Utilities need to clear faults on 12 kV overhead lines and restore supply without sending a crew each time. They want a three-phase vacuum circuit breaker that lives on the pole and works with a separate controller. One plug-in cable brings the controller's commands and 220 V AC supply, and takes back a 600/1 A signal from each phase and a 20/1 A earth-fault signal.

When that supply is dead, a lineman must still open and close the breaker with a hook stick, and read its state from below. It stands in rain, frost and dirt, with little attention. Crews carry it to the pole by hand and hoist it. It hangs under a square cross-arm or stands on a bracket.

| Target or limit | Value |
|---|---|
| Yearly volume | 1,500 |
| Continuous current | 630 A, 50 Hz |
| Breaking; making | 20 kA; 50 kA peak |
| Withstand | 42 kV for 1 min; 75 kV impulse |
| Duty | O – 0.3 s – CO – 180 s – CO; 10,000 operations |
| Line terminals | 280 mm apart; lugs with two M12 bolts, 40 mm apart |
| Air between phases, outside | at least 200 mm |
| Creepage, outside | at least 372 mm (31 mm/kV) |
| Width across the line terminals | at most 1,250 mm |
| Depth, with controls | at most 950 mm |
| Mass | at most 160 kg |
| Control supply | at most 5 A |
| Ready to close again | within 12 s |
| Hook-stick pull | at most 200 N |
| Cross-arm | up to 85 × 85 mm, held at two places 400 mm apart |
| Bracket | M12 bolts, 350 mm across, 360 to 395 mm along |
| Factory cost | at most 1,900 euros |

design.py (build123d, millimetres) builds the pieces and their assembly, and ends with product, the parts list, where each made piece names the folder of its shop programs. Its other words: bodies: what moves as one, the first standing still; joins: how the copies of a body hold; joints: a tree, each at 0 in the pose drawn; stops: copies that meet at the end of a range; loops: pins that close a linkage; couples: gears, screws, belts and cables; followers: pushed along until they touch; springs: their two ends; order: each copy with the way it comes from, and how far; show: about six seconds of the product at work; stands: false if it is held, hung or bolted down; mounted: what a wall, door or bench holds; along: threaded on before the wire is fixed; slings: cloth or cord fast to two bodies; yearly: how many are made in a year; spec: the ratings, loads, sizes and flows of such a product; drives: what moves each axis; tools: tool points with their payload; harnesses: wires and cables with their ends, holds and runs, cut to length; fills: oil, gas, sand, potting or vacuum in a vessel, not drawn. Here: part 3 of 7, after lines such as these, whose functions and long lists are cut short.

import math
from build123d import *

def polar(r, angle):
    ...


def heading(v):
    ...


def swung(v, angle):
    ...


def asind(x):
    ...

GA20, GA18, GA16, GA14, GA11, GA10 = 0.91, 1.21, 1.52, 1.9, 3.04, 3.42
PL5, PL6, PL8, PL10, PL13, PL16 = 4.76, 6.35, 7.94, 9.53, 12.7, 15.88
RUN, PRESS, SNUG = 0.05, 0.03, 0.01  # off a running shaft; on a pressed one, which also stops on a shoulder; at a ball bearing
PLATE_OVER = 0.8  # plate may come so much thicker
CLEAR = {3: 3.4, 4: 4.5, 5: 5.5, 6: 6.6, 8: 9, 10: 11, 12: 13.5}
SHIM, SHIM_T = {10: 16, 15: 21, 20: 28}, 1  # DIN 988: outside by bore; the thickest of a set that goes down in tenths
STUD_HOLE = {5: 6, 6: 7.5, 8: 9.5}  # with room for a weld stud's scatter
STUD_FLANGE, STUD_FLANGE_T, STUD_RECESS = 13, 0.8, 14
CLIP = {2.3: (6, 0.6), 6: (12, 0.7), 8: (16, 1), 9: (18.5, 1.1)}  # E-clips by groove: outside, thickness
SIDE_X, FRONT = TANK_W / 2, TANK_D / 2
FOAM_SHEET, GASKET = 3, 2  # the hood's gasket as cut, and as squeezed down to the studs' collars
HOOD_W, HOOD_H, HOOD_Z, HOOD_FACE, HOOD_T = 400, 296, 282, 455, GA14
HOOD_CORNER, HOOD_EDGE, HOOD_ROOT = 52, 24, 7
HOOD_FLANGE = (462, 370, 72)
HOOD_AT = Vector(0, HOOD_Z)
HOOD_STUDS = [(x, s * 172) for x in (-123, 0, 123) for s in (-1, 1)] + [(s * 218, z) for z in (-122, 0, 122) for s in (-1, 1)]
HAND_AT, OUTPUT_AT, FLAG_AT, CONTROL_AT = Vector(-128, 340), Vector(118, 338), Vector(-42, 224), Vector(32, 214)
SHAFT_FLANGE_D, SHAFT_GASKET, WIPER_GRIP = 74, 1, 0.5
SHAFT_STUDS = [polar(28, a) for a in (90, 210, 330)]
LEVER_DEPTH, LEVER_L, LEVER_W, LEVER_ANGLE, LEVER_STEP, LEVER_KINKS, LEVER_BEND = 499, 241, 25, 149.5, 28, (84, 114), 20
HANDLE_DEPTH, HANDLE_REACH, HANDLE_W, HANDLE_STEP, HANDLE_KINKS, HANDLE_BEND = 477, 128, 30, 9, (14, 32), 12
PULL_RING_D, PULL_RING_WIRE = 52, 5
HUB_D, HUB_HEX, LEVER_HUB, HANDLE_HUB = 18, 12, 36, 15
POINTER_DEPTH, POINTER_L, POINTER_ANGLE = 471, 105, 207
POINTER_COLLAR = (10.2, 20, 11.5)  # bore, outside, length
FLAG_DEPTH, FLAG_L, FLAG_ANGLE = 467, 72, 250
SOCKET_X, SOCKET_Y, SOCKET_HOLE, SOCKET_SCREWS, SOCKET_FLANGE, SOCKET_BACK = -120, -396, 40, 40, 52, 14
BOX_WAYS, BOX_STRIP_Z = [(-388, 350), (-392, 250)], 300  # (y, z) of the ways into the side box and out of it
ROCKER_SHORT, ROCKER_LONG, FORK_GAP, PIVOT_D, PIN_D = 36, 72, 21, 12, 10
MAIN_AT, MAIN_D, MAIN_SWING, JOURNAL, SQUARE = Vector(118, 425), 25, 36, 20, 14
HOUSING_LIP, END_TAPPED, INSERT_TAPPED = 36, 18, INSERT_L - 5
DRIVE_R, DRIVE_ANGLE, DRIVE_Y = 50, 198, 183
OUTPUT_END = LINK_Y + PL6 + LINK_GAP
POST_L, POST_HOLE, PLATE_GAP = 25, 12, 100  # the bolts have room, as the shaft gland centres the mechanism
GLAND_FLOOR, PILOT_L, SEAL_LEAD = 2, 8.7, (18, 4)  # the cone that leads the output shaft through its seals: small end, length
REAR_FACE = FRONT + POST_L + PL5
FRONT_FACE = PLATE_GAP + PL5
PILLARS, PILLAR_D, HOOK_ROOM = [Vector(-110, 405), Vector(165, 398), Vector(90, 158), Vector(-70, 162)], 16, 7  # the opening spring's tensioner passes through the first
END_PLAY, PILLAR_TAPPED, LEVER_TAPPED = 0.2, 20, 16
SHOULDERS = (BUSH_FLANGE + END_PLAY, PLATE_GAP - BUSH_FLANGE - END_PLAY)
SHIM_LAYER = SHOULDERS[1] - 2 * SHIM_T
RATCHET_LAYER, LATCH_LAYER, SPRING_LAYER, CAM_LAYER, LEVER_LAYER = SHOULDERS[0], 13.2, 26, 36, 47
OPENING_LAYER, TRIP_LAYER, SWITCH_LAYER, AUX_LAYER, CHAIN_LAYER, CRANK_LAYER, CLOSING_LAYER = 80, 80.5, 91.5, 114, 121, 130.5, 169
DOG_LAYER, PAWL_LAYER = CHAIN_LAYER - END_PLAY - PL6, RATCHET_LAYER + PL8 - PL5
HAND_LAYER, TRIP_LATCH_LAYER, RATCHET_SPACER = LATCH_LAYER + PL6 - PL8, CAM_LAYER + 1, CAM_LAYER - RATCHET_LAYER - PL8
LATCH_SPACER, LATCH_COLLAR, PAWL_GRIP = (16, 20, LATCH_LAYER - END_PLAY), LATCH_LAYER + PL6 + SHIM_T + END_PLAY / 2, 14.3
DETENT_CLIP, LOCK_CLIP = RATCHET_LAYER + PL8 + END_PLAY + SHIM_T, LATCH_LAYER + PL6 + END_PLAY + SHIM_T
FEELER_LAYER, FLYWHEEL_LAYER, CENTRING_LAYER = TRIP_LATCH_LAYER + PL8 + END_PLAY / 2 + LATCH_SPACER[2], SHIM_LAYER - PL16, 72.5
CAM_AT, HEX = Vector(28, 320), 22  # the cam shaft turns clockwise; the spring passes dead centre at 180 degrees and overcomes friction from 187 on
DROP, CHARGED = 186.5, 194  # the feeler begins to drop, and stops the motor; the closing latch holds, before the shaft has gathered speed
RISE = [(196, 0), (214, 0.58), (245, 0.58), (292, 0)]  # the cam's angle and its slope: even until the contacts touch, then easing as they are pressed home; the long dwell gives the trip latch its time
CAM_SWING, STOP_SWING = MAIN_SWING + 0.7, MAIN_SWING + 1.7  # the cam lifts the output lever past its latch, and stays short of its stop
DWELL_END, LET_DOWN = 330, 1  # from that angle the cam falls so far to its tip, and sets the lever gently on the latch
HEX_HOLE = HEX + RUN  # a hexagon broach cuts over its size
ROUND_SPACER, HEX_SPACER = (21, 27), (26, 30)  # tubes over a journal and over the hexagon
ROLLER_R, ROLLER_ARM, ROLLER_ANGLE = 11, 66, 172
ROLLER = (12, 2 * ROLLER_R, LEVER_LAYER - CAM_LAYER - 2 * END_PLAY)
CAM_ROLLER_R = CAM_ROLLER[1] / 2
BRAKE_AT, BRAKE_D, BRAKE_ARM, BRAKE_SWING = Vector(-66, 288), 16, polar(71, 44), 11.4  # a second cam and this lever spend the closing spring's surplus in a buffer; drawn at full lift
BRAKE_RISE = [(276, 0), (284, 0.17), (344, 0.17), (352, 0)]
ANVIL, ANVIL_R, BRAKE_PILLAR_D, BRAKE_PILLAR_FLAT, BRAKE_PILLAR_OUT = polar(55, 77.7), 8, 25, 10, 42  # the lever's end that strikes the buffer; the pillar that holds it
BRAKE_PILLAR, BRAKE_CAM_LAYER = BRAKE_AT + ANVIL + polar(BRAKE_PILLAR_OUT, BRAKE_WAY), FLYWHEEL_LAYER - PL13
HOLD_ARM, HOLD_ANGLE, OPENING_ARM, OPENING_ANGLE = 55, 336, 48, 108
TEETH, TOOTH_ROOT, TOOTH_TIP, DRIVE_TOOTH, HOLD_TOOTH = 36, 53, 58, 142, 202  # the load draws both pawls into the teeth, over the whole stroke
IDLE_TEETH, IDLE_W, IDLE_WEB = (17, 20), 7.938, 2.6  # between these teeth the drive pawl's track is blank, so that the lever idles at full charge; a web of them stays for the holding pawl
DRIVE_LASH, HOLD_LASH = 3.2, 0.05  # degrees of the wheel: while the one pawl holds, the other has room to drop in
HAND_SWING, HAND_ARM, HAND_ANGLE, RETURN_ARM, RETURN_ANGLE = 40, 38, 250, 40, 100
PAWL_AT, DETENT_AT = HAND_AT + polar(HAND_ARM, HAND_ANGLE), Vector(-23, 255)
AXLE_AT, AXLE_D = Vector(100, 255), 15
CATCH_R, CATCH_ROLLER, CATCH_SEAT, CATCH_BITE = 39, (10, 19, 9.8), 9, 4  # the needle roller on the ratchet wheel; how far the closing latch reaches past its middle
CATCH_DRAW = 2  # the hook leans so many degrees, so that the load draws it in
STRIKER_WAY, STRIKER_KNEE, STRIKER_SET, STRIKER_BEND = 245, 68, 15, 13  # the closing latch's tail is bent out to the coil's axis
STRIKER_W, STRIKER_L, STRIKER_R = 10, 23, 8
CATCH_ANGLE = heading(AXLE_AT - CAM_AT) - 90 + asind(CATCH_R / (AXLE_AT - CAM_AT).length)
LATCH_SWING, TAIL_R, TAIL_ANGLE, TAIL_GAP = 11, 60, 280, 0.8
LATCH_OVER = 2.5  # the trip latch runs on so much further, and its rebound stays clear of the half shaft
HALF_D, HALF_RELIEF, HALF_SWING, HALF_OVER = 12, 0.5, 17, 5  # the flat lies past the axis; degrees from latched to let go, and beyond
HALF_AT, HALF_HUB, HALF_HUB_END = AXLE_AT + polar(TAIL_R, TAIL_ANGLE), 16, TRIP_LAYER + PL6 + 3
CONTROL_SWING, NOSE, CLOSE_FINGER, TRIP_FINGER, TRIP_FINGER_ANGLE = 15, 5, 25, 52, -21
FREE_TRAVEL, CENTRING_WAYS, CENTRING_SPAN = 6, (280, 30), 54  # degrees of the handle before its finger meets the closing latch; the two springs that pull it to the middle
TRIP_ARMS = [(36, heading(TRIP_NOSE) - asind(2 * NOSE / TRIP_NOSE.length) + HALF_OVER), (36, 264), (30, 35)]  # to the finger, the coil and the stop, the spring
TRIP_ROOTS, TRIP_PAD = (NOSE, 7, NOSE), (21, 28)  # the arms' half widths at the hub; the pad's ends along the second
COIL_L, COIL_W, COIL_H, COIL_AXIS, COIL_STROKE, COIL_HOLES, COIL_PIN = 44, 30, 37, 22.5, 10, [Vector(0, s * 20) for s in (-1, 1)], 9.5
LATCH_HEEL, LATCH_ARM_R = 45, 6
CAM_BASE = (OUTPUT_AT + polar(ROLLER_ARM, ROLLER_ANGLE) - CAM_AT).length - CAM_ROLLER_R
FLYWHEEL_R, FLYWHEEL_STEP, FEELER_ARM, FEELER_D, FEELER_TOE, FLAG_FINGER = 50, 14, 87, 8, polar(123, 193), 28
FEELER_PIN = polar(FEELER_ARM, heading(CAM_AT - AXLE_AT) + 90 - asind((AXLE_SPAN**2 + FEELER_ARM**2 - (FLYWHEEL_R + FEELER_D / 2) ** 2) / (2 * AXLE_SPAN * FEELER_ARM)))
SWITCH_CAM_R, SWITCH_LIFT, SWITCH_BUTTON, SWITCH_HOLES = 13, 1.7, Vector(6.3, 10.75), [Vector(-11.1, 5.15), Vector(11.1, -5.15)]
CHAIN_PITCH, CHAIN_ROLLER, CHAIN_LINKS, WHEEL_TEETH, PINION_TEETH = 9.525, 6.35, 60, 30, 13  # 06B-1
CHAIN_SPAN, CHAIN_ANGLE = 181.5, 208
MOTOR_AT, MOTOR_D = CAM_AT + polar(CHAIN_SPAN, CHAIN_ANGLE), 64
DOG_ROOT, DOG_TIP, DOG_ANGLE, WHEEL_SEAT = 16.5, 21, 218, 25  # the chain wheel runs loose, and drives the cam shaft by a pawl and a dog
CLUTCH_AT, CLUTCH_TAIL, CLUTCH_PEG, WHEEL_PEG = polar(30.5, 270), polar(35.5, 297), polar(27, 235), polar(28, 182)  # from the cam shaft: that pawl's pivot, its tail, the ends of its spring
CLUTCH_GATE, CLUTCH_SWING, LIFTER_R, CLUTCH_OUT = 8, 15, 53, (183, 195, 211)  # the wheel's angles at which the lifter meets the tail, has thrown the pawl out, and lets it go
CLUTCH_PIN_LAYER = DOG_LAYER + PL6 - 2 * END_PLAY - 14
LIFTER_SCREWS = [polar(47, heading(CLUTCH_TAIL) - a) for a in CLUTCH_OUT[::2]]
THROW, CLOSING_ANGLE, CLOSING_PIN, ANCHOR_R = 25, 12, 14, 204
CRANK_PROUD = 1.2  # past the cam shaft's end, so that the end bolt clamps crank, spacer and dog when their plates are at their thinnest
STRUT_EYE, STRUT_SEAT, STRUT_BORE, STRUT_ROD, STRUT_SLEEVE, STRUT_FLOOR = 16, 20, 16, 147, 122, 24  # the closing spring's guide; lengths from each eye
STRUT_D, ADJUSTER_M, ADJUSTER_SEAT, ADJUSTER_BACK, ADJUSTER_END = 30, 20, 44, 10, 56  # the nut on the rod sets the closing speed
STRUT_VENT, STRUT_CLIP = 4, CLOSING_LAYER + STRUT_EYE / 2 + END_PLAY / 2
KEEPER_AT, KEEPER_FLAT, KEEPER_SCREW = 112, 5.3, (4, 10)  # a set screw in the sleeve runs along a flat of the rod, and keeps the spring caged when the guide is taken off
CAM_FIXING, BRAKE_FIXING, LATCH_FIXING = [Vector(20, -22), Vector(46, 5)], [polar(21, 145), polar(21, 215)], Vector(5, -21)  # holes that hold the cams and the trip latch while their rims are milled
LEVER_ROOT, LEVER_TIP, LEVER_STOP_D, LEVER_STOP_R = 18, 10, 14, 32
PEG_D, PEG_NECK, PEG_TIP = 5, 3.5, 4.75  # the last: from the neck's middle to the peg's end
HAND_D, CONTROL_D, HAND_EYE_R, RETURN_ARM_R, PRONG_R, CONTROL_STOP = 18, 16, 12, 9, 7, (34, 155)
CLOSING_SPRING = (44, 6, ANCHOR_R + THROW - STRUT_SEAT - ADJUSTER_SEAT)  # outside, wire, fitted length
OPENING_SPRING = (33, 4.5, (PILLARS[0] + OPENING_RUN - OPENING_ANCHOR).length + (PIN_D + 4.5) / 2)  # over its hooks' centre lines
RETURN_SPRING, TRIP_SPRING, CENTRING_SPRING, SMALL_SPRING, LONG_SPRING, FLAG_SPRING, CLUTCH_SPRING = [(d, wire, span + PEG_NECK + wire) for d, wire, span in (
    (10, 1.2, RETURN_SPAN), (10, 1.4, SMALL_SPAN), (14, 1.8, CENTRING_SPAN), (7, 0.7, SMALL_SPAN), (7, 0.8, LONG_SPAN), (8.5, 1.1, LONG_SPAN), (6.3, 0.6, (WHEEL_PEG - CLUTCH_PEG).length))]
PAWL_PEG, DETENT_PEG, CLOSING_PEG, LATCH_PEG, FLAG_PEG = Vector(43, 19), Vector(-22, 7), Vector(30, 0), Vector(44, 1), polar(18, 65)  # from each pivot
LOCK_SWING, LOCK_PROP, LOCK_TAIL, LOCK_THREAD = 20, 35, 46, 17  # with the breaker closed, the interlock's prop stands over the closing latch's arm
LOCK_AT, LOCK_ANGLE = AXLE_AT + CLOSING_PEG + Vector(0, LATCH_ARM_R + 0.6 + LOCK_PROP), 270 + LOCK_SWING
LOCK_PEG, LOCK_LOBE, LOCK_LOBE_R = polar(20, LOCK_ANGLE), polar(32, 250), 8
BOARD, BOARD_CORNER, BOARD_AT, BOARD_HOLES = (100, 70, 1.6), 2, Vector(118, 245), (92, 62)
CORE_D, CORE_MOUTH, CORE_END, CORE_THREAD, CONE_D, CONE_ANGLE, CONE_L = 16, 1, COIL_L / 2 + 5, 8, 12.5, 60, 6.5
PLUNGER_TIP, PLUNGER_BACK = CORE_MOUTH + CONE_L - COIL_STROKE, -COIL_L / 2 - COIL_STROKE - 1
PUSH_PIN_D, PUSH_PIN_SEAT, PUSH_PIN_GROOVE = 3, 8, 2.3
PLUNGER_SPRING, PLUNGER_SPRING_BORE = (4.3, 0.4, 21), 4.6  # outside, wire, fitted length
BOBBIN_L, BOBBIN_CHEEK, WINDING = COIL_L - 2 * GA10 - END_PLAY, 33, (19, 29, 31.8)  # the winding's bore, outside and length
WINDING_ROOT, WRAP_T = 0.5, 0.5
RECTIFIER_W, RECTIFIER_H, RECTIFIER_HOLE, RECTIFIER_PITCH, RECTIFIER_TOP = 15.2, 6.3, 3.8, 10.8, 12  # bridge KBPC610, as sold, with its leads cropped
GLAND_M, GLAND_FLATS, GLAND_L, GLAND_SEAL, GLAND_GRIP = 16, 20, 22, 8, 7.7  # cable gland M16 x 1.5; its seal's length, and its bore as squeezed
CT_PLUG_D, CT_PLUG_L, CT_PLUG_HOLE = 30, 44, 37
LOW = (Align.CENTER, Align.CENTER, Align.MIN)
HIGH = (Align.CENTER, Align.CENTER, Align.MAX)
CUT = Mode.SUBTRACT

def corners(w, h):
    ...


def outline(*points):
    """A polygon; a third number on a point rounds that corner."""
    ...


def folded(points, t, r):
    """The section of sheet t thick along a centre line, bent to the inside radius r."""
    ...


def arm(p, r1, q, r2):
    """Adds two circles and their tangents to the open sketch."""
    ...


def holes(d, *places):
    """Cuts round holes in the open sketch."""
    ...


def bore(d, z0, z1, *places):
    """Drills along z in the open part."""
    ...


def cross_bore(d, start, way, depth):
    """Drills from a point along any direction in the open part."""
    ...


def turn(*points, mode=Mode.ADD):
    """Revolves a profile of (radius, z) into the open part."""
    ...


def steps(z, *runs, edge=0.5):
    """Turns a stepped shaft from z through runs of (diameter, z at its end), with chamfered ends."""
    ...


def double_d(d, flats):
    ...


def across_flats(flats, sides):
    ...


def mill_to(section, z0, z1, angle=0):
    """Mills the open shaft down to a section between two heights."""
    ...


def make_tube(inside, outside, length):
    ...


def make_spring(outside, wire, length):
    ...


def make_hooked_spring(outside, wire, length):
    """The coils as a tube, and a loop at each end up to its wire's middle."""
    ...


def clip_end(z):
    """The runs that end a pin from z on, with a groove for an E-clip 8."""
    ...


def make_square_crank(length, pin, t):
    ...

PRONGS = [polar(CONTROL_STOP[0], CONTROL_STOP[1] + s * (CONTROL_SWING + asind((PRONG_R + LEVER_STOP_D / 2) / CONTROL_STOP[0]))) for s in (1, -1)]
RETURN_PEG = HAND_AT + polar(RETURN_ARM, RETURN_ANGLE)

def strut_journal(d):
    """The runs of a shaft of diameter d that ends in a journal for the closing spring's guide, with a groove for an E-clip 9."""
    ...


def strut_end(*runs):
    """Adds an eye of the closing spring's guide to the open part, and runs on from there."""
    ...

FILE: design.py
def make_spring_sleeve():
    with BuildPart() as sleeve:
        strut_end((CLOSING_SPRING[0], STRUT_SEAT), (STRUT_D, STRUT_SLEEVE))
        turn((0, STRUT_FLOOR - 4), (STRUT_BORE / 2 - 0.25, STRUT_FLOOR - 1.2), (STRUT_BORE / 2 - 0.25, STRUT_FLOOR), (0, STRUT_FLOOR), mode=CUT)  # the drill's point
        bore(STRUT_BORE, STRUT_FLOOR, STRUT_SLEEVE)
        cross_bore(STRUT_VENT, (0, 0, STRUT_FLOOR + STRUT_VENT), (0, 1, 0), 20)
        cross_bore(KEEPER_SCREW[0], (0, 0, KEEPER_AT), (0, 1, 0), STRUT_D)
    return sleeve.part


def hexagon_bar(end):
    """Adds what is left of the bright hexagon bar to the open shaft, from the rear bush on."""
    extrude(Plane.XY.offset(SHOULDERS[0]) * across_flats(HEX, 6), end - SHOULDERS[0])


def make_cam_shaft():
    end = CRANK_LAYER + PL13 - CRANK_PROUD
    with BuildPart() as shaft:
        steps(-12, (JOURNAL - SNUG, DOG_LAYER), (JOURNAL - 1, end))
        hexagon_bar(FLYWHEEL_LAYER + PL16)
        mill_to(across_flats(SQUARE - RUN, 4), DOG_LAYER, end, CLOSING_ANGLE)
        bore(6, end - END_TAPPED, end)
    return shaft.part


IDLE_ENDS = [polar(TOOTH_ROOT + IDLE_W / 2, DRIVE_TOOTH + k * 360 / TEETH + a) for k, a in zip(IDLE_TEETH, (4.5, 0))]


def make_ratchet_wheel(idle=True):
    """idle: with the blank stretch in the drive pawl's track."""
    pitch, relief = 360 / TEETH, 0.8
    with BuildPart() as wheel:
        with BuildSketch():
            add(outline(*[polar(r, DRIVE_TOOTH + k * pitch) for k in range(TEETH) for r in (TOOTH_TIP, TOOTH_ROOT)]))
            holes(2 * relief, *[swung((TOOTH_ROOT + 0.4, -0.4), DRIVE_TOOTH + k * pitch) for k in range(TEETH)])  # run-out for grinding the teeth
            add(across_flats(HEX_HOLE, 6), mode=CUT)
            holes(CATCH_SEAT, polar(CATCH_R, CATCH_ANGLE + CHARGED))
        extrude(amount=PL8)
        if idle:
            with BuildSketch(Plane.XY.offset(IDLE_WEB)):
                arm(IDLE_ENDS[0], IDLE_W / 2, IDLE_ENDS[1], IDLE_W / 2)
            extrude(amount=PL8, mode=CUT)
    return wheel.part


def make_catch_pin():
    """From its head: the needle roller's race, and the seat in the ratchet wheel."""
    race, seat = CATCH_ROLLER[2] + 2 * END_PLAY, PL8 + PLATE_OVER
    with BuildPart() as pin:
        steps(-race - 2, (16, -race), (CATCH_ROLLER[0], 0), (CATCH_SEAT + PRESS, seat), (6, seat + CLIP[6][1] + RUN), (CATCH_SEAT - RUN, seat + 2), edge=0.3)
    return pin.part


def make_flywheel():
    """Evens out the closing stroke, and carries the contacts home. The feeler drops down its step when the spring is charged."""
    edge, root = heading(AXLE_AT + FEELER_PIN - CAM_AT) + DROP, FLYWHEEL_R - FLYWHEEL_STEP
    crest, foot, top = polar(FLYWHEEL_R, edge), polar(root, edge - 2), polar(FLYWHEEL_R, edge + 130)
    with BuildPart() as wheel:
        with BuildSketch() as profile:
            with BuildLine():
                Line(crest, foot)
                ThreePointArc(foot, polar(root + 6, edge + 65), top)
                ThreePointArc(top, -crest, crest)
            make_face()
            fillet(profile.vertices().sort_by_distance(foot)[0], 2)
            add(across_flats(HEX_HOLE, 6), mode=CUT)
        extrude(amount=PL16)
    return wheel.part


def cam_lift(turned, rise=RISE, swing=CAM_SWING):
    """How far a cam has swung its lever when it has turned so far."""
    def risen(angle):
        runs = [(min(max(angle - a, 0), b - a), p, (q - p) / (b - a)) for (a, p), (b, q) in zip(rise, rise[1:])]
        return sum(run * (slope + change * run / 2) for run, slope, change in runs)

    return swing * risen(turned) / risen(360)


def roller_path(turned):
    """The roller's centre, seen from the cam."""
    return swung(OUTPUT_AT + polar(ROLLER_ARM, ROLLER_ANGLE - cam_lift(turned)) - CAM_AT, turned)


def brake_path(turned):
    """The centre of the buffer lever's roller, seen from its cam."""
    return swung(BRAKE_AT + swung(BRAKE_ARM, cam_lift(turned, BRAKE_RISE, BRAKE_SWING) - BRAKE_SWING) - CAM_AT, turned)


def cam_flank(path, rise):
    """The points at which a roller touches its cam's rise."""
    return [path(a) + swung(path(a + 0.01) - path(a - 0.01), 90).normalized() * CAM_ROLLER_R for a in range(rise[0][0], rise[-1][0] + 1, 2)]


def make_closing_cam():
    flank, end = cam_flank(roller_path, RISE), RISE[-1][0]
    fall = (swung(roller_path(end), -end) - roller_path(0)).normalized()  # the roller drops back past this face
    side = swung(fall, -90)
    offset = roller_path(0).dot(side) + CAM_ROLLER_R + 1.5
    tip, heel = [side * offset + fall * math.sqrt(r**2 - offset**2) for r in (flank[-1].length - LET_DOWN, CAM_BASE)]
    with BuildPart() as cam:
        with BuildSketch() as profile:
            with BuildLine():
                Spline(*flank)
                dwell = CenterArc((0, 0), flank[-1].length, heading(flank[-1]), DWELL_END - end)
                TangentArc(dwell @ 1, tip, tangent=dwell % 1)
                Line(tip, heel)
                ThreePointArc(heel, polar(CAM_BASE, 120), flank[0])
            make_face()
            fillet(profile.vertices().sort_by_distance(heel)[0], 8)
            add(across_flats(HEX_HOLE, 6), mode=CUT)
            holes(CLEAR[6], *CAM_FIXING)
        extrude(amount=PL10)
    return cam.part


def make_buffer_cam():
    """Drives the buffer in once the contacts are home, and lets it out again over the next charge."""
    flank = cam_flank(brake_path, BRAKE_RISE)
    with BuildPart() as cam:
        with BuildSketch():
            with BuildLine():
                Spline(*flank, tangents=[swung(flank[k], 90).normalized() for k in (0, -1)])
                dwell = CenterArc((0, 0), flank[-1].length, heading(flank[-1]), 25)
                fall = TangentArc(dwell @ 1, (dwell @ 1).normalized() * -flank[0].length, tangent=dwell % 1)
                TangentArc(fall @ 1, flank[0], tangent=fall % 1)
            make_face()
            add(across_flats(HEX_HOLE, 6), mode=CUT)
            holes(CLEAR[6], *BRAKE_FIXING)
        extrude(amount=PL13)
    return cam.part


def make_buffer_shaft():
    with BuildPart() as shaft:
        steps(-5, (10 - RUN, SHOULDERS[0]), (BRAKE_D, SHOULDERS[1]), (10 - RUN, PLATE_GAP + 5))
    return shaft.part


def make_buffer_lever():
    with BuildPart() as lever:
        with BuildSketch():
            add(outline((0, 0), BRAKE_ARM, ANVIL))
            arm((0, 0), BRAKE_D, BRAKE_ARM, LEVER_TIP)
            arm((0, 0), BRAKE_D, ANVIL, ANVIL_R)
            arm(BRAKE_ARM, LEVER_TIP, ANVIL, ANVIL_R)
            holes(BRAKE_D + 0.2)
            holes(PIN_D, BRAKE_ARM)
        extrude(amount=PL13)
    return lever.part


def make_ratchet_spacer():
    return make_tube(*HEX_SPACER, RATCHET_SPACER)


def make_output_spacer():
    return make_tube(*HEX_SPACER, LEVER_LAYER - LATCH_LAYER - PL6)


def make_interlock_spacer():
    return make_tube(*HEX_SPACER, LATCH_LAYER - SHOULDERS[0])


def make_cam_spacer():
    return make_tube(*HEX_SPACER, BRAKE_CAM_LAYER - CAM_LAYER - PL10)

def make_crank_spacer():
    """Clamped between the drive dog and the spring crank; the chain wheel runs on it."""
    with BuildPart() as spacer:
        steps(DOG_LAYER + PL6, (WHEEL_SEAT - RUN, CHAIN_LAYER + PL5 + PLATE_OVER), (WHEEL_SEAT + 5, CRANK_LAYER), edge=0.2)
        bore(JOURNAL - 1 + RUN, DOG_LAYER, CRANK_LAYER)
    return spacer.part


def make_drive_dog():
    """One tooth on the cam shaft: the motor's pawl pushes its face, and rides over its back when the shaft runs ahead."""
    foot, crest, run_out = polar(DOG_ROOT, DOG_ANGLE), polar(DOG_TIP, DOG_ANGLE), polar(DOG_ROOT, DOG_ANGLE - 150)
    with BuildPart() as dog:
        with BuildSketch():
            with BuildLine():
                Line(foot, crest)
                ThreePointArc(crest, polar((DOG_ROOT + DOG_TIP) / 2, DOG_ANGLE - 70), run_out)
                ThreePointArc(run_out, polar(DOG_ROOT, DOG_ANGLE + 90), foot)
            make_face()
            add(across_flats(SQUARE, 4), rotation=CLOSING_ANGLE, mode=CUT)
        extrude(amount=PL6)
    return dog.part


def make_motor_pawl():
    """Rides on the chain wheel. The pin that is cast on its tail meets the lifter once the spring is past dead centre, so that the motor runs out freely."""
    tip, face, heel = [polar(r, DOG_ANGLE + a) - CLUTCH_AT for r, a in ((DOG_ROOT, 0.2), (DOG_TIP + 3, 0.2), (DOG_ROOT + 2, 18))]
    tail, peg = CLUTCH_TAIL - CLUTCH_AT, CLUTCH_PEG - CLUTCH_AT
    with BuildPart() as pawl:
        with BuildSketch():
            arm((0, 0), CLUTCH_GATE + 0.5, tail, 3.5)
            arm((0, 0), 7, peg, 5)
            add(outline((0, 0), heel, tip, face, peg + CLUTCH_PEG.normalized() * 4))
            holes(PIN_D)
            holes(PEG_D, peg)
        extrude(amount=PL6)
        split(bisect_by=Plane.XZ.offset(CLUTCH_GATE), keep=Keep.BOTTOM)  # where the gate is ground off
        with Locations(tail):
            Cylinder(PEG_D / 2, DOG_LAYER - CLUTCH_PIN_LAYER, align=HIGH)
    return pawl.part


def make_pawl_pivot():
    """Welded flush into the chain wheel, whose back is z = 0."""
    grip = PL6 + 2 * END_PLAY
    with BuildPart() as pivot:
        steps(-PL5, (14, 0), (PIN_D - RUN, grip), *clip_end(grip))
    return pivot.part


def make_pawl_lifter():
    """A ramp on the front plate; its origin lies on the cam shaft."""
    meet, full, leave = [heading(CLUTCH_TAIL) - a for a in CLUTCH_OUT]
    free, thrown = [(CLUTCH_AT + swung(CLUTCH_TAIL - CLUTCH_AT, a)).length + PEG_D / 2 for a in (0, CLUTCH_SWING)]
    with BuildPart() as lifter:
        with BuildSketch():
            add(outline(polar(free + 4, meet + 9), polar(thrown - 0.5, full - 1), (0, 0), polar(thrown - 0.5, leave), polar(free + 4, leave - 9),
                        polar(2 * LIFTER_R, leave - 9), polar(2 * LIFTER_R, meet + 9)))
            Circle(LIFTER_R, mode=Mode.INTERSECT)
            holes(2 * thrown)
            holes(CLEAR[4], *LIFTER_SCREWS)
        extrude(amount=PL5)
    return lifter.part


def make_spring_crank():
    return make_square_crank(THROW, CLOSING_PIN, PL13)


def pawl_nose(pivot, tooth, lash, back, heel):
    """Tip, face, back and heel of a pawl that lies in a tooth gap, from its pivot. back, heel: radius on the wheel, and angle behind the tooth."""
    root, crest = polar(TOOTH_ROOT, tooth), polar(TOOTH_TIP, tooth + 360 / TEETH)
    return [CAM_AT - pivot + p for p in (root + (crest - root) * (lash * TEETH / 360), *[polar(r, tooth + a) for r, a in ((66, lash), back, heel)])]


DRIVE_NOSE, HOLD_NOSE = pawl_nose(PAWL_AT, DRIVE_TOOTH, DRIVE_LASH, (77, 7.5), (65, 9)), pawl_nose(DETENT_AT, HOLD_TOOTH, HOLD_LASH, (73, 10), (60.5, 10))


def ratchet_advance(swing):
    """How far the drive pawl has turned the cam shaft when the hand lever has swung so far."""
    pivot = HAND_AT + polar(HAND_ARM, HAND_ANGLE + swing) - CAM_AT
    return (DRIVE_TOOTH + 90 - heading(pivot) - asind((pivot.length**2 + TOOTH_ROOT**2 - DRIVE_NOSE[0].length**2) / (2 * pivot.length * TOOTH_ROOT))) % 360


def make_drive_pawl():
    tip, face, back, heel = DRIVE_NOSE
    across = polar(8, heading(heel) + 90)
    with BuildPart() as pawl:
        with BuildSketch():
            Circle(10)
            add(outline(-across, heel, tip, face, back, across))
            holes(PIN_D)
            holes(PEG_D, PAWL_PEG)
        extrude(amount=PL5)
    return pawl.part


def make_holding_pawl():
    tip, face, back, heel = HOLD_NOSE
    with BuildPart() as pawl:
        with BuildSketch():
            arm((0, 0), 10, DETENT_PEG, 6)
            add(outline((6, 0), heel, tip, face, back, (-8, 0)))
            holes(PIN_D)
            holes(PEG_D, DETENT_PEG)
        extrude(amount=PL8)
    return pawl.part


def make_stud(shoulder, groove):
    """A lever's pivot, held in the rear plate by a nut M8."""
    with BuildPart() as stud:
        steps(-LOCK_THREAD, (8, 0), (18, shoulder), (PIN_D - RUN, groove), *clip_end(groove))
    return stud.part


def make_pawl_stud():
    return make_stud(RATCHET_LAYER - END_PLAY, DETENT_CLIP)


def make_return_spring():
    return make_hooked_spring(*RETURN_SPRING)


def make_latch_spring():
    return make_hooked_spring(*SMALL_SPRING)


def make_reset_spring():
    return make_hooked_spring(*LONG_SPRING)


def make_flag_spring():
    return make_hooked_spring(*FLAG_SPRING)


def make_motor_pawl_spring():
    return make_hooked_spring(*CLUTCH_SPRING)


def make_centring_spring():
    return make_hooked_spring(*CENTRING_SPRING)


def make_trip_latch_spring():
    return make_hooked_spring(*TRIP_SPRING)


def make_output_shaft():
    start, seat, pointer = OUTPUT_END + 0.3 - REAR_FACE, LEVER_LAYER + PL13, POINTER_DEPTH - REAR_FACE
    shoulder, (small, lead) = start + PL10 - 0.3, SEAL_LEAD
    with BuildPart() as shaft:
        steps(start, (small, shoulder), (JOURNAL - RUN, AUX_LAYER), (14 - RUN, FRONT_FACE + 62), (10 - RUN, pointer + GA16 - 0.2))
        turn((small / 2, shoulder), (JOURNAL, shoulder), ((JOURNAL - RUN) / 2, shoulder + lead), mode=CUT)
        mill_to(across_flats(SQUARE - RUN, 4), start, shoulder, DRIVE_ANGLE)
        hexagon_bar(seat)
        mill_to(double_d(16, 10.9), AUX_LAYER, FRONT_FACE + 62)  # turns the auxiliary switch
        bore(6, start, start + END_TAPPED)
        mill_to(double_d(12, 7.9), pointer, pointer + GA16, POINTER_ANGLE)
        bore(5, pointer + GA16 - 0.2 - LEVER_TAPPED, pointer + GA16)
    return shaft.part


ROLLER_PINS = [polar(ROLLER_ARM, ROLLER_ANGLE), polar(HOLD_ARM, HOLD_ANGLE)]
OPENING_PIN = polar(OPENING_ARM, OPENING_ANGLE)


def make_output_lever():
    with BuildPart() as lever:
        with BuildSketch():
            Circle(21)
            for end in (*ROLLER_PINS, OPENING_PIN):
                arm((0, 0), LEVER_ROOT, end, LEVER_TIP)
            holes(PIN_D, *ROLLER_PINS, OPENING_PIN)
            add(across_flats(HEX_HOLE, 6), mode=CUT)
        extrude(amount=PL13)
    return lever.part


def make_lever_spacer():
    return make_tube(*ROUND_SPACER, SHIM_LAYER - LEVER_LAYER - PL13)


def make_roller():
    return make_tube(*ROLLER)


def make_roller_pin():
    seat = LEVER_LAYER + PL13 + PLATE_OVER
    with BuildPart() as pin:
        steps(CAM_LAYER - 2.5, (16, CAM_LAYER), (12 - RUN, LEVER_LAYER), (PIN_D + PRESS, seat), *clip_end(seat))
    return pin.part


def make_closing_spring_pin():
    seat = CRANK_LAYER - PLATE_OVER
    with BuildPart() as pin:
        steps(seat - 2.7, (CLOSING_PIN - 1, seat - 1.15), (9, seat), (CLOSING_PIN + PRESS, CRANK_LAYER + PL13), *strut_journal(JOURNAL))
    return pin.part


def make_opening_spring_pin():
    """The spring's hook lies in its neck."""
    seat = LEVER_LAYER - PLATE_OVER
    with BuildPart() as pin:
        steps(seat - 2.6, (PIN_D - RUN, seat - 1.05), (8, seat), (PIN_D + PRESS, LEVER_LAYER + PL13),
              (14, OPENING_LAYER - HOOK_ROOM / 2), (PIN_D, OPENING_LAYER + HOOK_ROOM / 2), (14, OPENING_LAYER + 14))
    return pin.part


def make_opening_spring():
    return make_hooked_spring(*OPENING_SPRING)


def make_closing_spring():
    return make_spring(*CLOSING_SPRING)


HALF_LEAN = TAIL_ANGLE + asind(2 * HALF_RELIEF / HALF_D) + asind(HALF_D / 4 / TAIL_R)  # as drawn, the flat's edge rests on the trip latch's tail
HALF_NOTCH, HALF_NOTCH_R = PL8 + 6, 3  # the flat is wider than the latch, with all the end play of both, and runs out in two radii
HALF_FLAT = Plane(polar(HALF_RELIEF, HALF_LEAN) + Vector(0, 0, TRIP_LATCH_LAYER + (PL8 + PLATE_OVER) / 2), polar(1, HALF_LEAN + 90), -polar(1, HALF_LEAN))
AXLE_SPACER_LAYER, AXLE_SHIMS = FEELER_LAYER + PL5 + END_PLAY / 2, PLATE_GAP - 2 * SHIM_T


def make_latch_axle():
    """It holds the breaker closed, so it has no groove: spacers and shims keep the levers in their places."""
    d = AXLE_D - RUN
    with BuildPart() as axle:
        steps(-PL5, (8 - RUN, 0), (d, LATCH_COLLAR), (AXLE_D + 3, TRIP_LATCH_LAYER - END_PLAY / 2), (d, PLATE_GAP), (8 - RUN, FRONT_FACE))
    return axle.part


def make_latch_spacer():
    return make_tube(*LATCH_SPACER)


def make_axle_spacer():
    return make_tube(*LATCH_SPACER[:2], AXLE_SHIMS - AXLE_SPACER_LAYER)


def make_closing_latch():
    """A hook that holds the charged cam shaft by its roller; the handle's finger and the coil work its tail."""
    reach = CAM_AT + polar(CATCH_R, CATCH_ANGLE) - AXLE_AT
    face, foot, heel = reach.length + CATCH_ROLLER[1] / 2 / math.cos(math.radians(CATCH_DRAW)), CONTROL_AT.Y - NOSE - AXLE_AT.Y, LATCH_HEEL - AXLE_AT.X
    throat, draw = CATCH_ROLLER[1] / 2 + 2, math.tan(math.radians(CATCH_DRAW))
    hook = [(0, -8), (45, throat), (face + draw * throat, throat, 8), (face - draw * CATCH_BITE, -CATCH_BITE), (face + 5, -CATCH_BITE), (face + 14, throat, 10), (face + 10, throat + 16, 6), (40, throat + 16, 20), (0, 10)]
    with BuildPart() as latch:
        with BuildSketch():
            Circle(12)
            add(outline(*hook), rotation=heading(reach))
            add(outline((-10, -2), (-28, foot, 3), (heel, foot), (heel, foot - 10, 2), (-17, foot - 10), (8, -6)))
            arm((0, 0), LATCH_ARM_R, CLOSING_PEG, LATCH_ARM_R)
            holes(AXLE_D)
            holes(PEG_D, CLOSING_PEG)
        extrude(amount=PL6)
        knee, side = Vector(STRIKER_KNEE, PL6 / 2), Plane.XZ.rotated((0, 0, STRIKER_WAY))
        tip = knee + polar(STRIKER_L, STRIKER_SET)
        extrude(side * folded([(knee.X - 15, knee.Y), knee, tip], PL6, STRIKER_BEND), STRIKER_W / 2, both=True)
        with Locations(Plane(side.from_local_coords(tip), z_dir=side.from_local_coords(polar(1, 90 + STRIKER_SET)))):
            Cylinder(STRIKER_R, PL6)
    return latch.part


def make_interlock_cam():
    """Its lobe holds the interlock aside only while the breaker is open."""
    with BuildPart() as cam:
        with BuildSketch():
            arm((0, 0), 21, LOCK_LOBE, LOCK_LOBE_R)
            add(across_flats(HEX_HOLE, 6), mode=CUT)
        extrude(amount=PL6)
    return cam.part


def make_interlock_lever():
    """Bars a second closing stroke. The prop's end is an arc about the pivot, so that the latch cannot push it aside."""
    lobe = OUTPUT_AT + LOCK_LOBE - LOCK_AT
    with BuildPart() as lever:
        with BuildSketch():
            arm((0, 0), 9, polar(LOCK_PROP + 2, LOCK_ANGLE), 5)
            Circle(LOCK_PROP, mode=Mode.INTERSECT)
            arm((0, 0), LATCH_ARM_R, polar(LOCK_TAIL, heading(lobe) + asind((LOCK_LOBE_R + LATCH_ARM_R) / lobe.length)), LATCH_ARM_R)
            Circle(12)
            holes(PIN_D)
            holes(PEG_D, LOCK_PEG)
        extrude(amount=PL6)
    return lever.part


def make_interlock_stud():
    return make_stud(LATCH_LAYER - END_PLAY, LOCK_CLIP)


def make_trip_latch():
    """Closed, the roller sits in the pocket and the tail bears on the half shaft."""
    centre, ride = OUTPUT_AT - AXLE_AT, HOLD_ARM + ROLLER_R
    pocket = swung(centre + polar(HOLD_ARM, HOLD_ANGLE - MAIN_SWING), -LATCH_SWING)
    lead = TAIL_ANGLE + asind((HALF_D / 2 + TAIL_GAP) / TAIL_R) - LATCH_SWING
    with BuildSketch() as tail:
        add(outline(polar(9, lead - 90), polar(TAIL_R - 12, lead), polar(TAIL_R + 5, lead), polar(TAIL_R + 5, lead + 12), polar(9, lead + 100)))
        Circle(TAIL_R, mode=Mode.INTERSECT)
    face = heading(pocket) + 78  # it leans 12 degrees, so that the load throws the latch out
    floor = pocket - polar(pocket.length * math.radians(LATCH_OVER), face)
    with BuildSketch() as seat:  # its floor lets the roller run over
        for way in (face, HOLD_ANGLE - MAIN_SWING - LATCH_SWING - LATCH_OVER - 90):
            arm(floor, ROLLER_R + 0.02, floor + polar(25, way), ROLLER_R + 0.02)
    with BuildPart() as latch:
        with BuildSketch() as profile:
            add(outline((0, -10), (54, -11, 20), centre + polar(ride + 22, 308), centre + polar(ride + 13, 326), centre + polar(ride + 8, HOLD_ANGLE + 4), centre + polar(ride - 8, HOLD_ANGLE + 4), pocket, (0, 10)))
            holes(2 * ride, centre)
            add(seat.sketch, mode=CUT)
            Circle(12)
            add(tail.sketch)
            fillet(profile.vertices().filter_by(lambda v: Vector(v).length < 16), 7)
            holes(AXLE_D)
            holes(PEG_D, LATCH_PEG, LATCH_FIXING)
        extrude(amount=PL8)
    return latch.part


def make_half_shaft():
    """Cast in one with its lever. The trip latch's tail passes through the notch."""
    with BuildPart() as shaft:
        steps(-5, (10 - RUN, SHOULDERS[0]), (HALF_D, TRIP_LAYER), (HALF_HUB, HALF_HUB_END), (HALF_D, SHOULDERS[1]), (10 - RUN, PLATE_GAP + 5))
        fillet(shaft.edges().filter_by_position(Axis.Z, TRIP_LAYER - 0.1, TRIP_LAYER + 0.1).sort_by(SortBy.RADIUS)[0], 1)
        with BuildSketch(Plane(HALF_FLAT.origin, HALF_FLAT.y_dir, HALF_FLAT.x_dir)):
            RectangleRounded(HALF_NOTCH + 2 * HALF_NOTCH_R, HALF_D, HALF_NOTCH_R, align=(Align.CENTER, Align.MIN))
        extrude(amount=HALF_D, both=True, mode=CUT)
        with BuildSketch(Plane.XY.offset(TRIP_LAYER)):
            for root, end in zip(TRIP_ROOTS, TRIP_ARMS):
                arm((0, 0), root, polar(*end), NOSE)
            holes(PEG_D, polar(*TRIP_ARMS[2]))
        extrude(amount=PL6)
        with BuildSketch(Plane.XY.offset(TRIP_LAYER)):  # the pad that the trip coil strikes
            heel, toe = [polar(r, TRIP_ARMS[1][1]) for r in TRIP_PAD]
            arm(heel, NOSE, toe, NOSE)
        extrude(amount=PLATE_GAP - COIL_AXIS - PUSH_PIN_D - TRIP_LAYER)
    return shaft.part


def make_finger(hub, seat, t, arms, *drilled):
    """A small lever that is welded on a shaft: straight arms as (half width, end), and holes as (diameter, place)."""
    with BuildPart() as finger:
        with BuildSketch():
            Circle(hub / 2)
            for r, end in arms:
                arm((0, 0), r, end, r)
            holes(seat + 0.2)
            for d, at in drilled:
                holes(d, at)
        extrude(amount=t)
    return finger.part


def make_closing_finger():
    return make_finger(25, CONTROL_D, PL8, [(NOSE, polar(CLOSE_FINGER, FREE_TRAVEL))])


def make_trip_finger():
    """Its fork meets a stop at both ends of the handle's swing; a centring spring pulls on each prong."""
    return make_finger(32, CONTROL_D, PL6, [(NOSE, polar(TRIP_FINGER, TRIP_FINGER_ANGLE)), *[(PRONG_R, at) for at in PRONGS]], *[(PEG_D, at) for at in PRONGS])


def make_hand_crank():
    pin, peg = PAWL_AT - HAND_AT, RETURN_PEG - HAND_AT
    return make_finger(32, HAND_D, PL8, [(HAND_EYE_R, pin), (RETURN_ARM_R, peg)], (PIN_D, pin), (PEG_D, peg))


def make_feeler_arm():
    """Swings on the latches' axle: its pin rides the flywheel, and its toe holds the flag crank down."""
    with BuildPart() as feeler:
        with BuildSketch():
            arm((0, 0), 12, FEELER_PIN, 8.5)
            arm(FEELER_PIN, LATCH_ARM_R, FEELER_TOE, LATCH_ARM_R)
            holes(AXLE_D)
            holes(FEELER_D, FEELER_PIN)
        extrude(amount=PL5)
    return feeler.part


def make_flag_crank():
    toe = AXLE_AT + FEELER_TOE - FLAG_AT
    finger = polar(FLAG_FINGER, heading(toe) - asind((LATCH_ARM_R + NOSE) / toe.length))
    return make_finger(24, HALF_D, PL5, [(NOSE, finger), (LATCH_ARM_R, FLAG_PEG)], (PEG_D, FLAG_PEG))


def make_switch_cam():
    """Presses the motor's limit switch as the charge pointer snaps over."""
    with BuildPart() as cam:
        with BuildSketch():
            Circle(SWITCH_CAM_R + SWITCH_LIFT)
            add(outline((0, 0), polar(SWITCH_CAM_R, 255), polar(SWITCH_CAM_R + SWITCH_LIFT, 233), polar(25, 220), polar(25, 195)), mode=Mode.INTERSECT)
            Circle(SWITCH_CAM_R)
            holes(HALF_D + 0.2)
        extrude(amount=PL5)
    return cam.part


def make_handle_shaft(d, depth, hub):
    """It ends in a hexagon for a lever's hub, and a thread for its bolt."""
    end = depth - REAR_FACE
    with BuildPart() as shaft:
        steps(-11, (14 - RUN, SHOULDERS[0]), (d, SHOULDERS[1]), (14 - RUN, end))
        mill_to(across_flats(HUB_HEX - RUN, 6), end - hub - 1, end)
        bore(6, end - LEVER_TAPPED, end)
    return shaft.part


def make_hand_shaft():
    return make_handle_shaft(HAND_D, LEVER_DEPTH, LEVER_HUB)


def make_control_shaft():
    return make_handle_shaft(CONTROL_D, HANDLE_DEPTH, HANDLE_HUB)


def make_flag_shaft():
    seat = FLAG_DEPTH - REAR_FACE
    with BuildPart() as shaft:
        steps(-5, (10 - RUN, SHOULDERS[0]), (HALF_D, SHOULDERS[1]), (10 - RUN, seat + GA16 - 0.2), (6, seat + 12))
        mill_to(double_d(12, 7.9), seat, seat + GA16)
    return shaft.part


def pitch_radius(teeth):
    return CHAIN_PITCH / 2 / math.sin(math.pi / teeth)


def chain_pins():
    """The chain's pins, from the cam shaft, one pitch apart."""
    r1, r2 = pitch_radius(WHEEL_TEETH), pitch_radius(PINION_TEETH)
    lean = asind((r1 - r2) / CHAIN_SPAN)
    run, wrap, far = polar(CHAIN_SPAN, lean).X / CHAIN_PITCH, PINION_TEETH * (0.5 - lean / 180), Vector(CHAIN_SPAN, 0)
    pins = []
    for s in range(CHAIN_LINKS):
        if s < run:
            pins.append(polar(r1, 90 - lean) + polar(s * CHAIN_PITCH, -lean))
        elif s < run + wrap:
            pins.append(far + polar(r2, 90 - lean - (s - run) * 360 / PINION_TEETH))
        elif s < 2 * run + wrap:
            pins.append(far + polar(r2, lean - 90) - polar((s - run - wrap) * CHAIN_PITCH, lean))
        else:
            pins.append(polar(r1, lean - 90 - (s - 2 * run - wrap) * 360 / WHEEL_TEETH))
    return [swung(p, CHAIN_ANGLE) for p in pins]


def make_sprocket(teeth, at, hole):
    """For chain 06B-1."""
    r = pitch_radius(teeth)
    first = heading(min((CAM_AT + p - at for p in chain_pins()), key=lambda p: round(p.length, 3)))
    with BuildPart() as sprocket:
        with BuildSketch():
            Circle(r + 2.2)
            with BuildSketch(mode=Mode.PRIVATE) as gap:
                arm((r, 0), CHAIN_ROLLER / 2 + 0.1, (r + 6, 0), CHAIN_ROLLER / 2 + 2.5)
            with PolarLocations(0, teeth, first):
                add(gap.sketch, mode=CUT)
            add(hole, mode=CUT)
        extrude(amount=PL5)
    return sprocket.part


def make_chain_wheel():
    with BuildSketch() as seats:
        Circle(WHEEL_SEAT / 2)
        with Locations(CLUTCH_AT):
            Circle(7.1)
        with Locations(WHEEL_PEG):
            Circle(PEG_D / 2)
    return make_sprocket(WHEEL_TEETH, CAM_AT, seats.sketch)


def make_chain_pinion():
    return make_sprocket(PINION_TEETH, MOTOR_AT, double_d(12.05, 8))


def make_chain():
    pins = chain_pins()
    links = list(zip(pins, pins[1:] + pins[:1]))
    with BuildPart() as chain:
        for row, z, t in ((links[::2], 2.86, 1.4), (links[1::2], 4.3, 1.05)):
            with BuildSketch(Plane.XY.offset(z), Plane.XY.offset(-z - t)):
                with Locations(*[Location((p + q) / 2, heading(q - p)) for p, q in row]):
                    SlotCenterToCenter(CHAIN_PITCH, 8.2)
            extrude(amount=t)
        with Locations(*pins):
            Cylinder(CHAIN_ROLLER / 2, 5.72)
            Cylinder(1.64, 13.5)
    return chain.part


def make_control_board():
    """Four fuses, the anti-pump and spring-charged relays, and the motor's snubber."""
    with BuildPart() as board:
        with BuildSketch():
            RectangleRounded(*BOARD[:2], BOARD_CORNER)
            holes(3.2, *corners(*BOARD_HOLES))
        extrude(amount=BOARD[2])
    return board.part


# ---- Solenoid: the frame stands on z = 0 and pushes along x; the round pieces push along z


def make_coil_frame():
    x, z = COIL_L / 2 - GA10 / 2, GA10 / 2
    with BuildPart() as frame:
        extrude(Plane.XZ * folded([(-x, COIL_H), (-x, z), (x, z), (x, COIL_H)], GA10, 2.8), COIL_W / 2, both=True)
        fillet(frame.edges().filter_by(Axis.X).group_by(Axis.Z)[-1], 3)
        for s, d in ((-1, CORE_D), (1, CORE_THREAD)):
            cross_bore(d + 0.3, (0, 0, COIL_AXIS), (s, 0, 0), COIL_L)
        with BuildSketch():  # ears
            arm(COIL_HOLES[0], 6, COIL_HOLES[1], 6)
            holes(CLEAR[4], *COIL_HOLES)
        extrude(amount=GA10)
    return frame.part


def winding_roots(piece):
    return [edge for edge in piece.edges().filter_by(GeomType.CIRCLE) if math.isclose(edge.radius, WINDING[0] / 2)]


def make_coil_bobbin():
    """Its square cheeks keep it from turning in the frame, and give the winding 4 of creepage to it."""
    half = [(CORE_D / 2 + 0.25, BOBBIN_L / 2), (BOBBIN_CHEEK, BOBBIN_L / 2), (BOBBIN_CHEEK, WINDING[2] / 2 + 0.3), (WINDING[0] / 2, WINDING[2] / 2)]
    with BuildPart() as bobbin:
        with BuildSketch():
            RectangleRounded(BOBBIN_CHEEK, BOBBIN_CHEEK, 3)
        extrude(amount=BOBBIN_L / 2, both=True)
        turn((CORE_D / 2 + RUN, 0), *half, *[(r, -z) for r, z in half[::-1]], mode=Mode.INTERSECT)
        fillet(winding_roots(bobbin), WINDING_ROOT)
    return bobbin.part


def make_coil_winding():
    with BuildPart() as winding:
        Cylinder(WINDING[1] / 2, WINDING[2], align=LOW)
        bore(WINDING[0], 0, WINDING[2])
        fillet(winding_roots(winding), WINDING_ROOT)
    return winding.part


def make_coil_wrap():
    """Glass cloth tape over the winding and its lead-outs."""
    return make_tube(WINDING[1], WINDING[1] + 2 * WRAP_T, WINDING[2])


def make_rectifier():
    """Leads 1 and 4 are plus and minus; 2 and 3 take the alternating current."""
    with BuildPart() as rectifier:
        with BuildSketch():
            RectangleRounded(RECTIFIER_W, RECTIFIER_W, 1)
            holes(RECTIFIER_HOLE)
        extrude(amount=RECTIFIER_H)
        with Locations(*corners(RECTIFIER_PITCH, RECTIFIER_PITCH)):
            Cylinder(0.5, RECTIFIER_TOP, align=LOW)
    return rectifier.part


def cone_radius(depth):
    return CONE_D / 2 - depth * math.tan(math.radians(CONE_ANGLE / 2))


def make_coil_core():
    """The fixed pole: its cone evens out the pull over the stroke, and the return spring lies in its bore."""
    with BuildPart() as core:
        steps(CORE_MOUTH, (CORE_D, COIL_L / 2 - GA10), (CORE_THREAD, CORE_END), edge=0.2)
        turn((0, CORE_MOUTH), (cone_radius(0), CORE_MOUTH), (cone_radius(CONE_L + 1), CORE_MOUTH + CONE_L + 1), (0, CORE_MOUTH + CONE_L + 1), mode=CUT)
        bore(PLUNGER_SPRING_BORE, CORE_MOUTH, PLUNGER_TIP + PLUNGER_SPRING[2])
        bore(PUSH_PIN_D + 0.2, CORE_MOUTH, CORE_END)
    return core.part


def make_coil_plunger():
    r, foot = CORE_D / 2 - RUN, PLUNGER_TIP - CONE_L
    with BuildPart() as plunger:
        turn((0, PLUNGER_BACK), (r - 0.5, PLUNGER_BACK), (r, PLUNGER_BACK + 0.5), (r, foot), (cone_radius(0), foot), (cone_radius(CONE_L), PLUNGER_TIP), (0, PLUNGER_TIP))
        bore(PUSH_PIN_D, PLUNGER_TIP - PUSH_PIN_SEAT, PLUNGER_TIP)
        bore(PUSH_PIN_D - 0.2, PLUNGER_TIP - PUSH_PIN_SEAT - 0.6, PLUNGER_TIP)  # drilled past the reamer
    return plunger.part


def make_push_pin():
    """Not magnetic. Its E-clip 2.3 is the plunger's back stop."""
    d = PUSH_PIN_D + PRESS
    with BuildPart() as pin:
        steps(PLUNGER_TIP - PUSH_PIN_SEAT, (d, CORE_END), (PUSH_PIN_GROOVE, CORE_END + 0.65), (d, COIL_L / 2 + COIL_PIN), edge=0.3)
    return pin.part


def make_plunger_spring():
    return make_spring(*PLUNGER_SPRING)


# ---- Hood and controls

HOOD_BACK = FRONT + GASKET
HOOD_SHAFTS = [(HAND_AT, 14), (OUTPUT_AT, 10), (FLAG_AT, 10), (CONTROL_AT, 14)]

HOOD_HOLES = [  # diameter, mouth, way in
    *[(STUD_HOLE[6], (x, y, HOOD_T), (0, 0, -1)) for x, y in HOOD_STUDS],
    *[(20, at - HOOD_AT + Vector(0, 0, HOOD_FACE - HOOD_BACK), (0, 0, -1)) for at, _ in HOOD_SHAFTS],
    *[(d, (SOCKET_X + p.X, -HOOD_H / 2, -SOCKET_Y - HOOD_BACK + p.Y), (0, 1, 0)) for d, p in [(SOCKET_HOLE, Vector())] + [(CLEAR[5], p) for p in corners(SOCKET_SCREWS, SOCKET_SCREWS)]],
    *[(d, (-HOOD_W / 2, z - HOOD_Z, -y - HOOD_BACK), (1, 0, 0)) for d, (y, z) in zip((CT_PLUG_HOLE, GLAND_M + 0.3), BOX_WAYS)],  # into the side box
]


def hood_form(inset):
    """All that lies under the hood's outside (inset 0) or inside (inset one thickness)."""
    base = HOOD_T - inset
    with BuildPart() as form:
        with BuildSketch(Plane.XY.offset(base)):
            RectangleRounded(HOOD_W - 2 * inset, HOOD_H - 2 * inset, HOOD_CORNER - inset)
        extrude(amount=HOOD_FACE - HOOD_BACK - HOOD_T)
        fillet(form.edges().group_by(Axis.Z)[-1], HOOD_EDGE - inset)
        with Locations((0, 0, base)):
            Box(HOOD_W + 200, HOOD_H + 200, 20, align=HIGH)
        fillet(form.faces().filter_by(Plane.XY).sort_by(Axis.Z)[1].inner_wires()[0].edges(), HOOD_ROOT + inset)
    return form.part


def make_hood():
    deep = HOOD_FACE - HOOD_BACK
    with BuildPart() as hood:
        with BuildSketch():
            RectangleRounded(*HOOD_FLANGE)
        extrude(amount=deep + 1)
        add(hood_form(0), mode=Mode.INTERSECT)
        add(hood_form(HOOD_T), mode=CUT)
        for hole in HOOD_HOLES:
            cross_bore(*hole, HOOD_T)
    return hood.part


def make_hood_gasket():
    with BuildPart() as gasket:
        with BuildSketch():
            RectangleRounded(HOOD_FLANGE[0] - 2, HOOD_FLANGE[1] - 2, HOOD_FLANGE[2] - 1)
            RectangleRounded(HOOD_W + 10, HOOD_H + 10, HOOD_CORNER + 5, mode=CUT)
            holes(STUD_RECESS, *HOOD_STUDS)
        extrude(amount=FOAM_SHEET)
    return gasket.part


def make_shaft_flange(hole, t, stud_hole):
    """A shaft's flange on the hood, or the rubber disc under it that wipes the shaft."""
    with BuildPart() as flange:
        with BuildSketch():
            Circle(SHAFT_FLANGE_D / 2)
            holes(hole)
            holes(stud_hole, *SHAFT_STUDS)
        extrude(amount=t)
    return flange.part


def make_shaft_flange_10():
    return make_shaft_flange(10.5, GA11, STUD_HOLE[5])


def make_shaft_flange_14():
    return make_shaft_flange(14.5, GA11, STUD_HOLE[5])


def make_shaft_wiper_10():
    return make_shaft_flange(10 - WIPER_GRIP, SHAFT_GASKET, STUD_RECESS)


def make_shaft_wiper_14():
    return make_shaft_flange(14 - WIPER_GRIP, SHAFT_GASKET, STUD_RECESS)


RING_SEAT = PULL_RING_D + PULL_RING_WIRE


def make_hub(length):
    with BuildPart() as hub:
        steps(0, (HUB_D, length))
        extrude(across_flats(HUB_HEX, 6), length, mode=CUT)
    return hub.part


def make_lever_hub():
    return make_hub(LEVER_HUB)


def make_handle_hub():
    return make_hub(HANDLE_HUB)


def make_charging_lever():
    mid = PL5 / 2
    line = [(-15, mid), (LEVER_KINKS[0], mid), (LEVER_KINKS[1], mid + LEVER_STEP), (LEVER_L - 20, mid + LEVER_STEP)]
    with BuildPart() as lever:
        extrude(Plane.XZ * folded(line, PL5, LEVER_BEND), LEVER_W / 2, both=True)
        bore(CLEAR[6], 0, PL5)
        bore(RING_SEAT, LEVER_STEP, LEVER_STEP + PL5, (LEVER_L, 0))
    return lever.part


def make_control_handle():
    mid = GA11 / 2
    half = [(HANDLE_KINKS[0], mid), (HANDLE_KINKS[1], mid + HANDLE_STEP), (HANDLE_REACH - 20, mid + HANDLE_STEP)]
    with BuildPart() as handle:
        extrude(Plane.XZ * folded([(-x, z) for x, z in half[::-1]] + half, GA11, HANDLE_BEND), HANDLE_W / 2, both=True)
        bore(CLEAR[6], 0, GA11)
        bore(RING_SEAT, HANDLE_STEP, HANDLE_STEP + GA11, (-HANDLE_REACH, 0), (HANDLE_REACH, 0))
    return handle.part


def make_torus(d, cord):
    with BuildPart() as ring:
        Torus(d / 2, cord / 2)
    return ring.part


def make_pull_ring():
    return make_torus(PULL_RING_D, PULL_RING_WIRE)


def make_pointer(length, hub):
    with BuildPart() as pointer:
        with BuildSketch():
            arm((0, 0), hub / 2, (length - 14, 0), 3)
            add(outline((length - 16, -7.5, 0.8), (length + 1, 0, 0.8), (length - 16, 7.5, 0.8)))
            add(double_d(10, 8), mode=CUT)
        extrude(amount=GA16)
    return pointer.part


def make_position_pointer():
    return make_pointer(POINTER_L, 24)


def make_pointer_collar():
    """Keeps the rain from the output shaft's wiper."""
    inside, outside, length = POINTER_COLLAR
    with BuildPart() as collar:
        steps(0, (outside, length), edge=1)
        bore(inside, 0, length)
    return collar.part


def make_charge_pointer():
    return make_pointer(FLAG_L, 17)
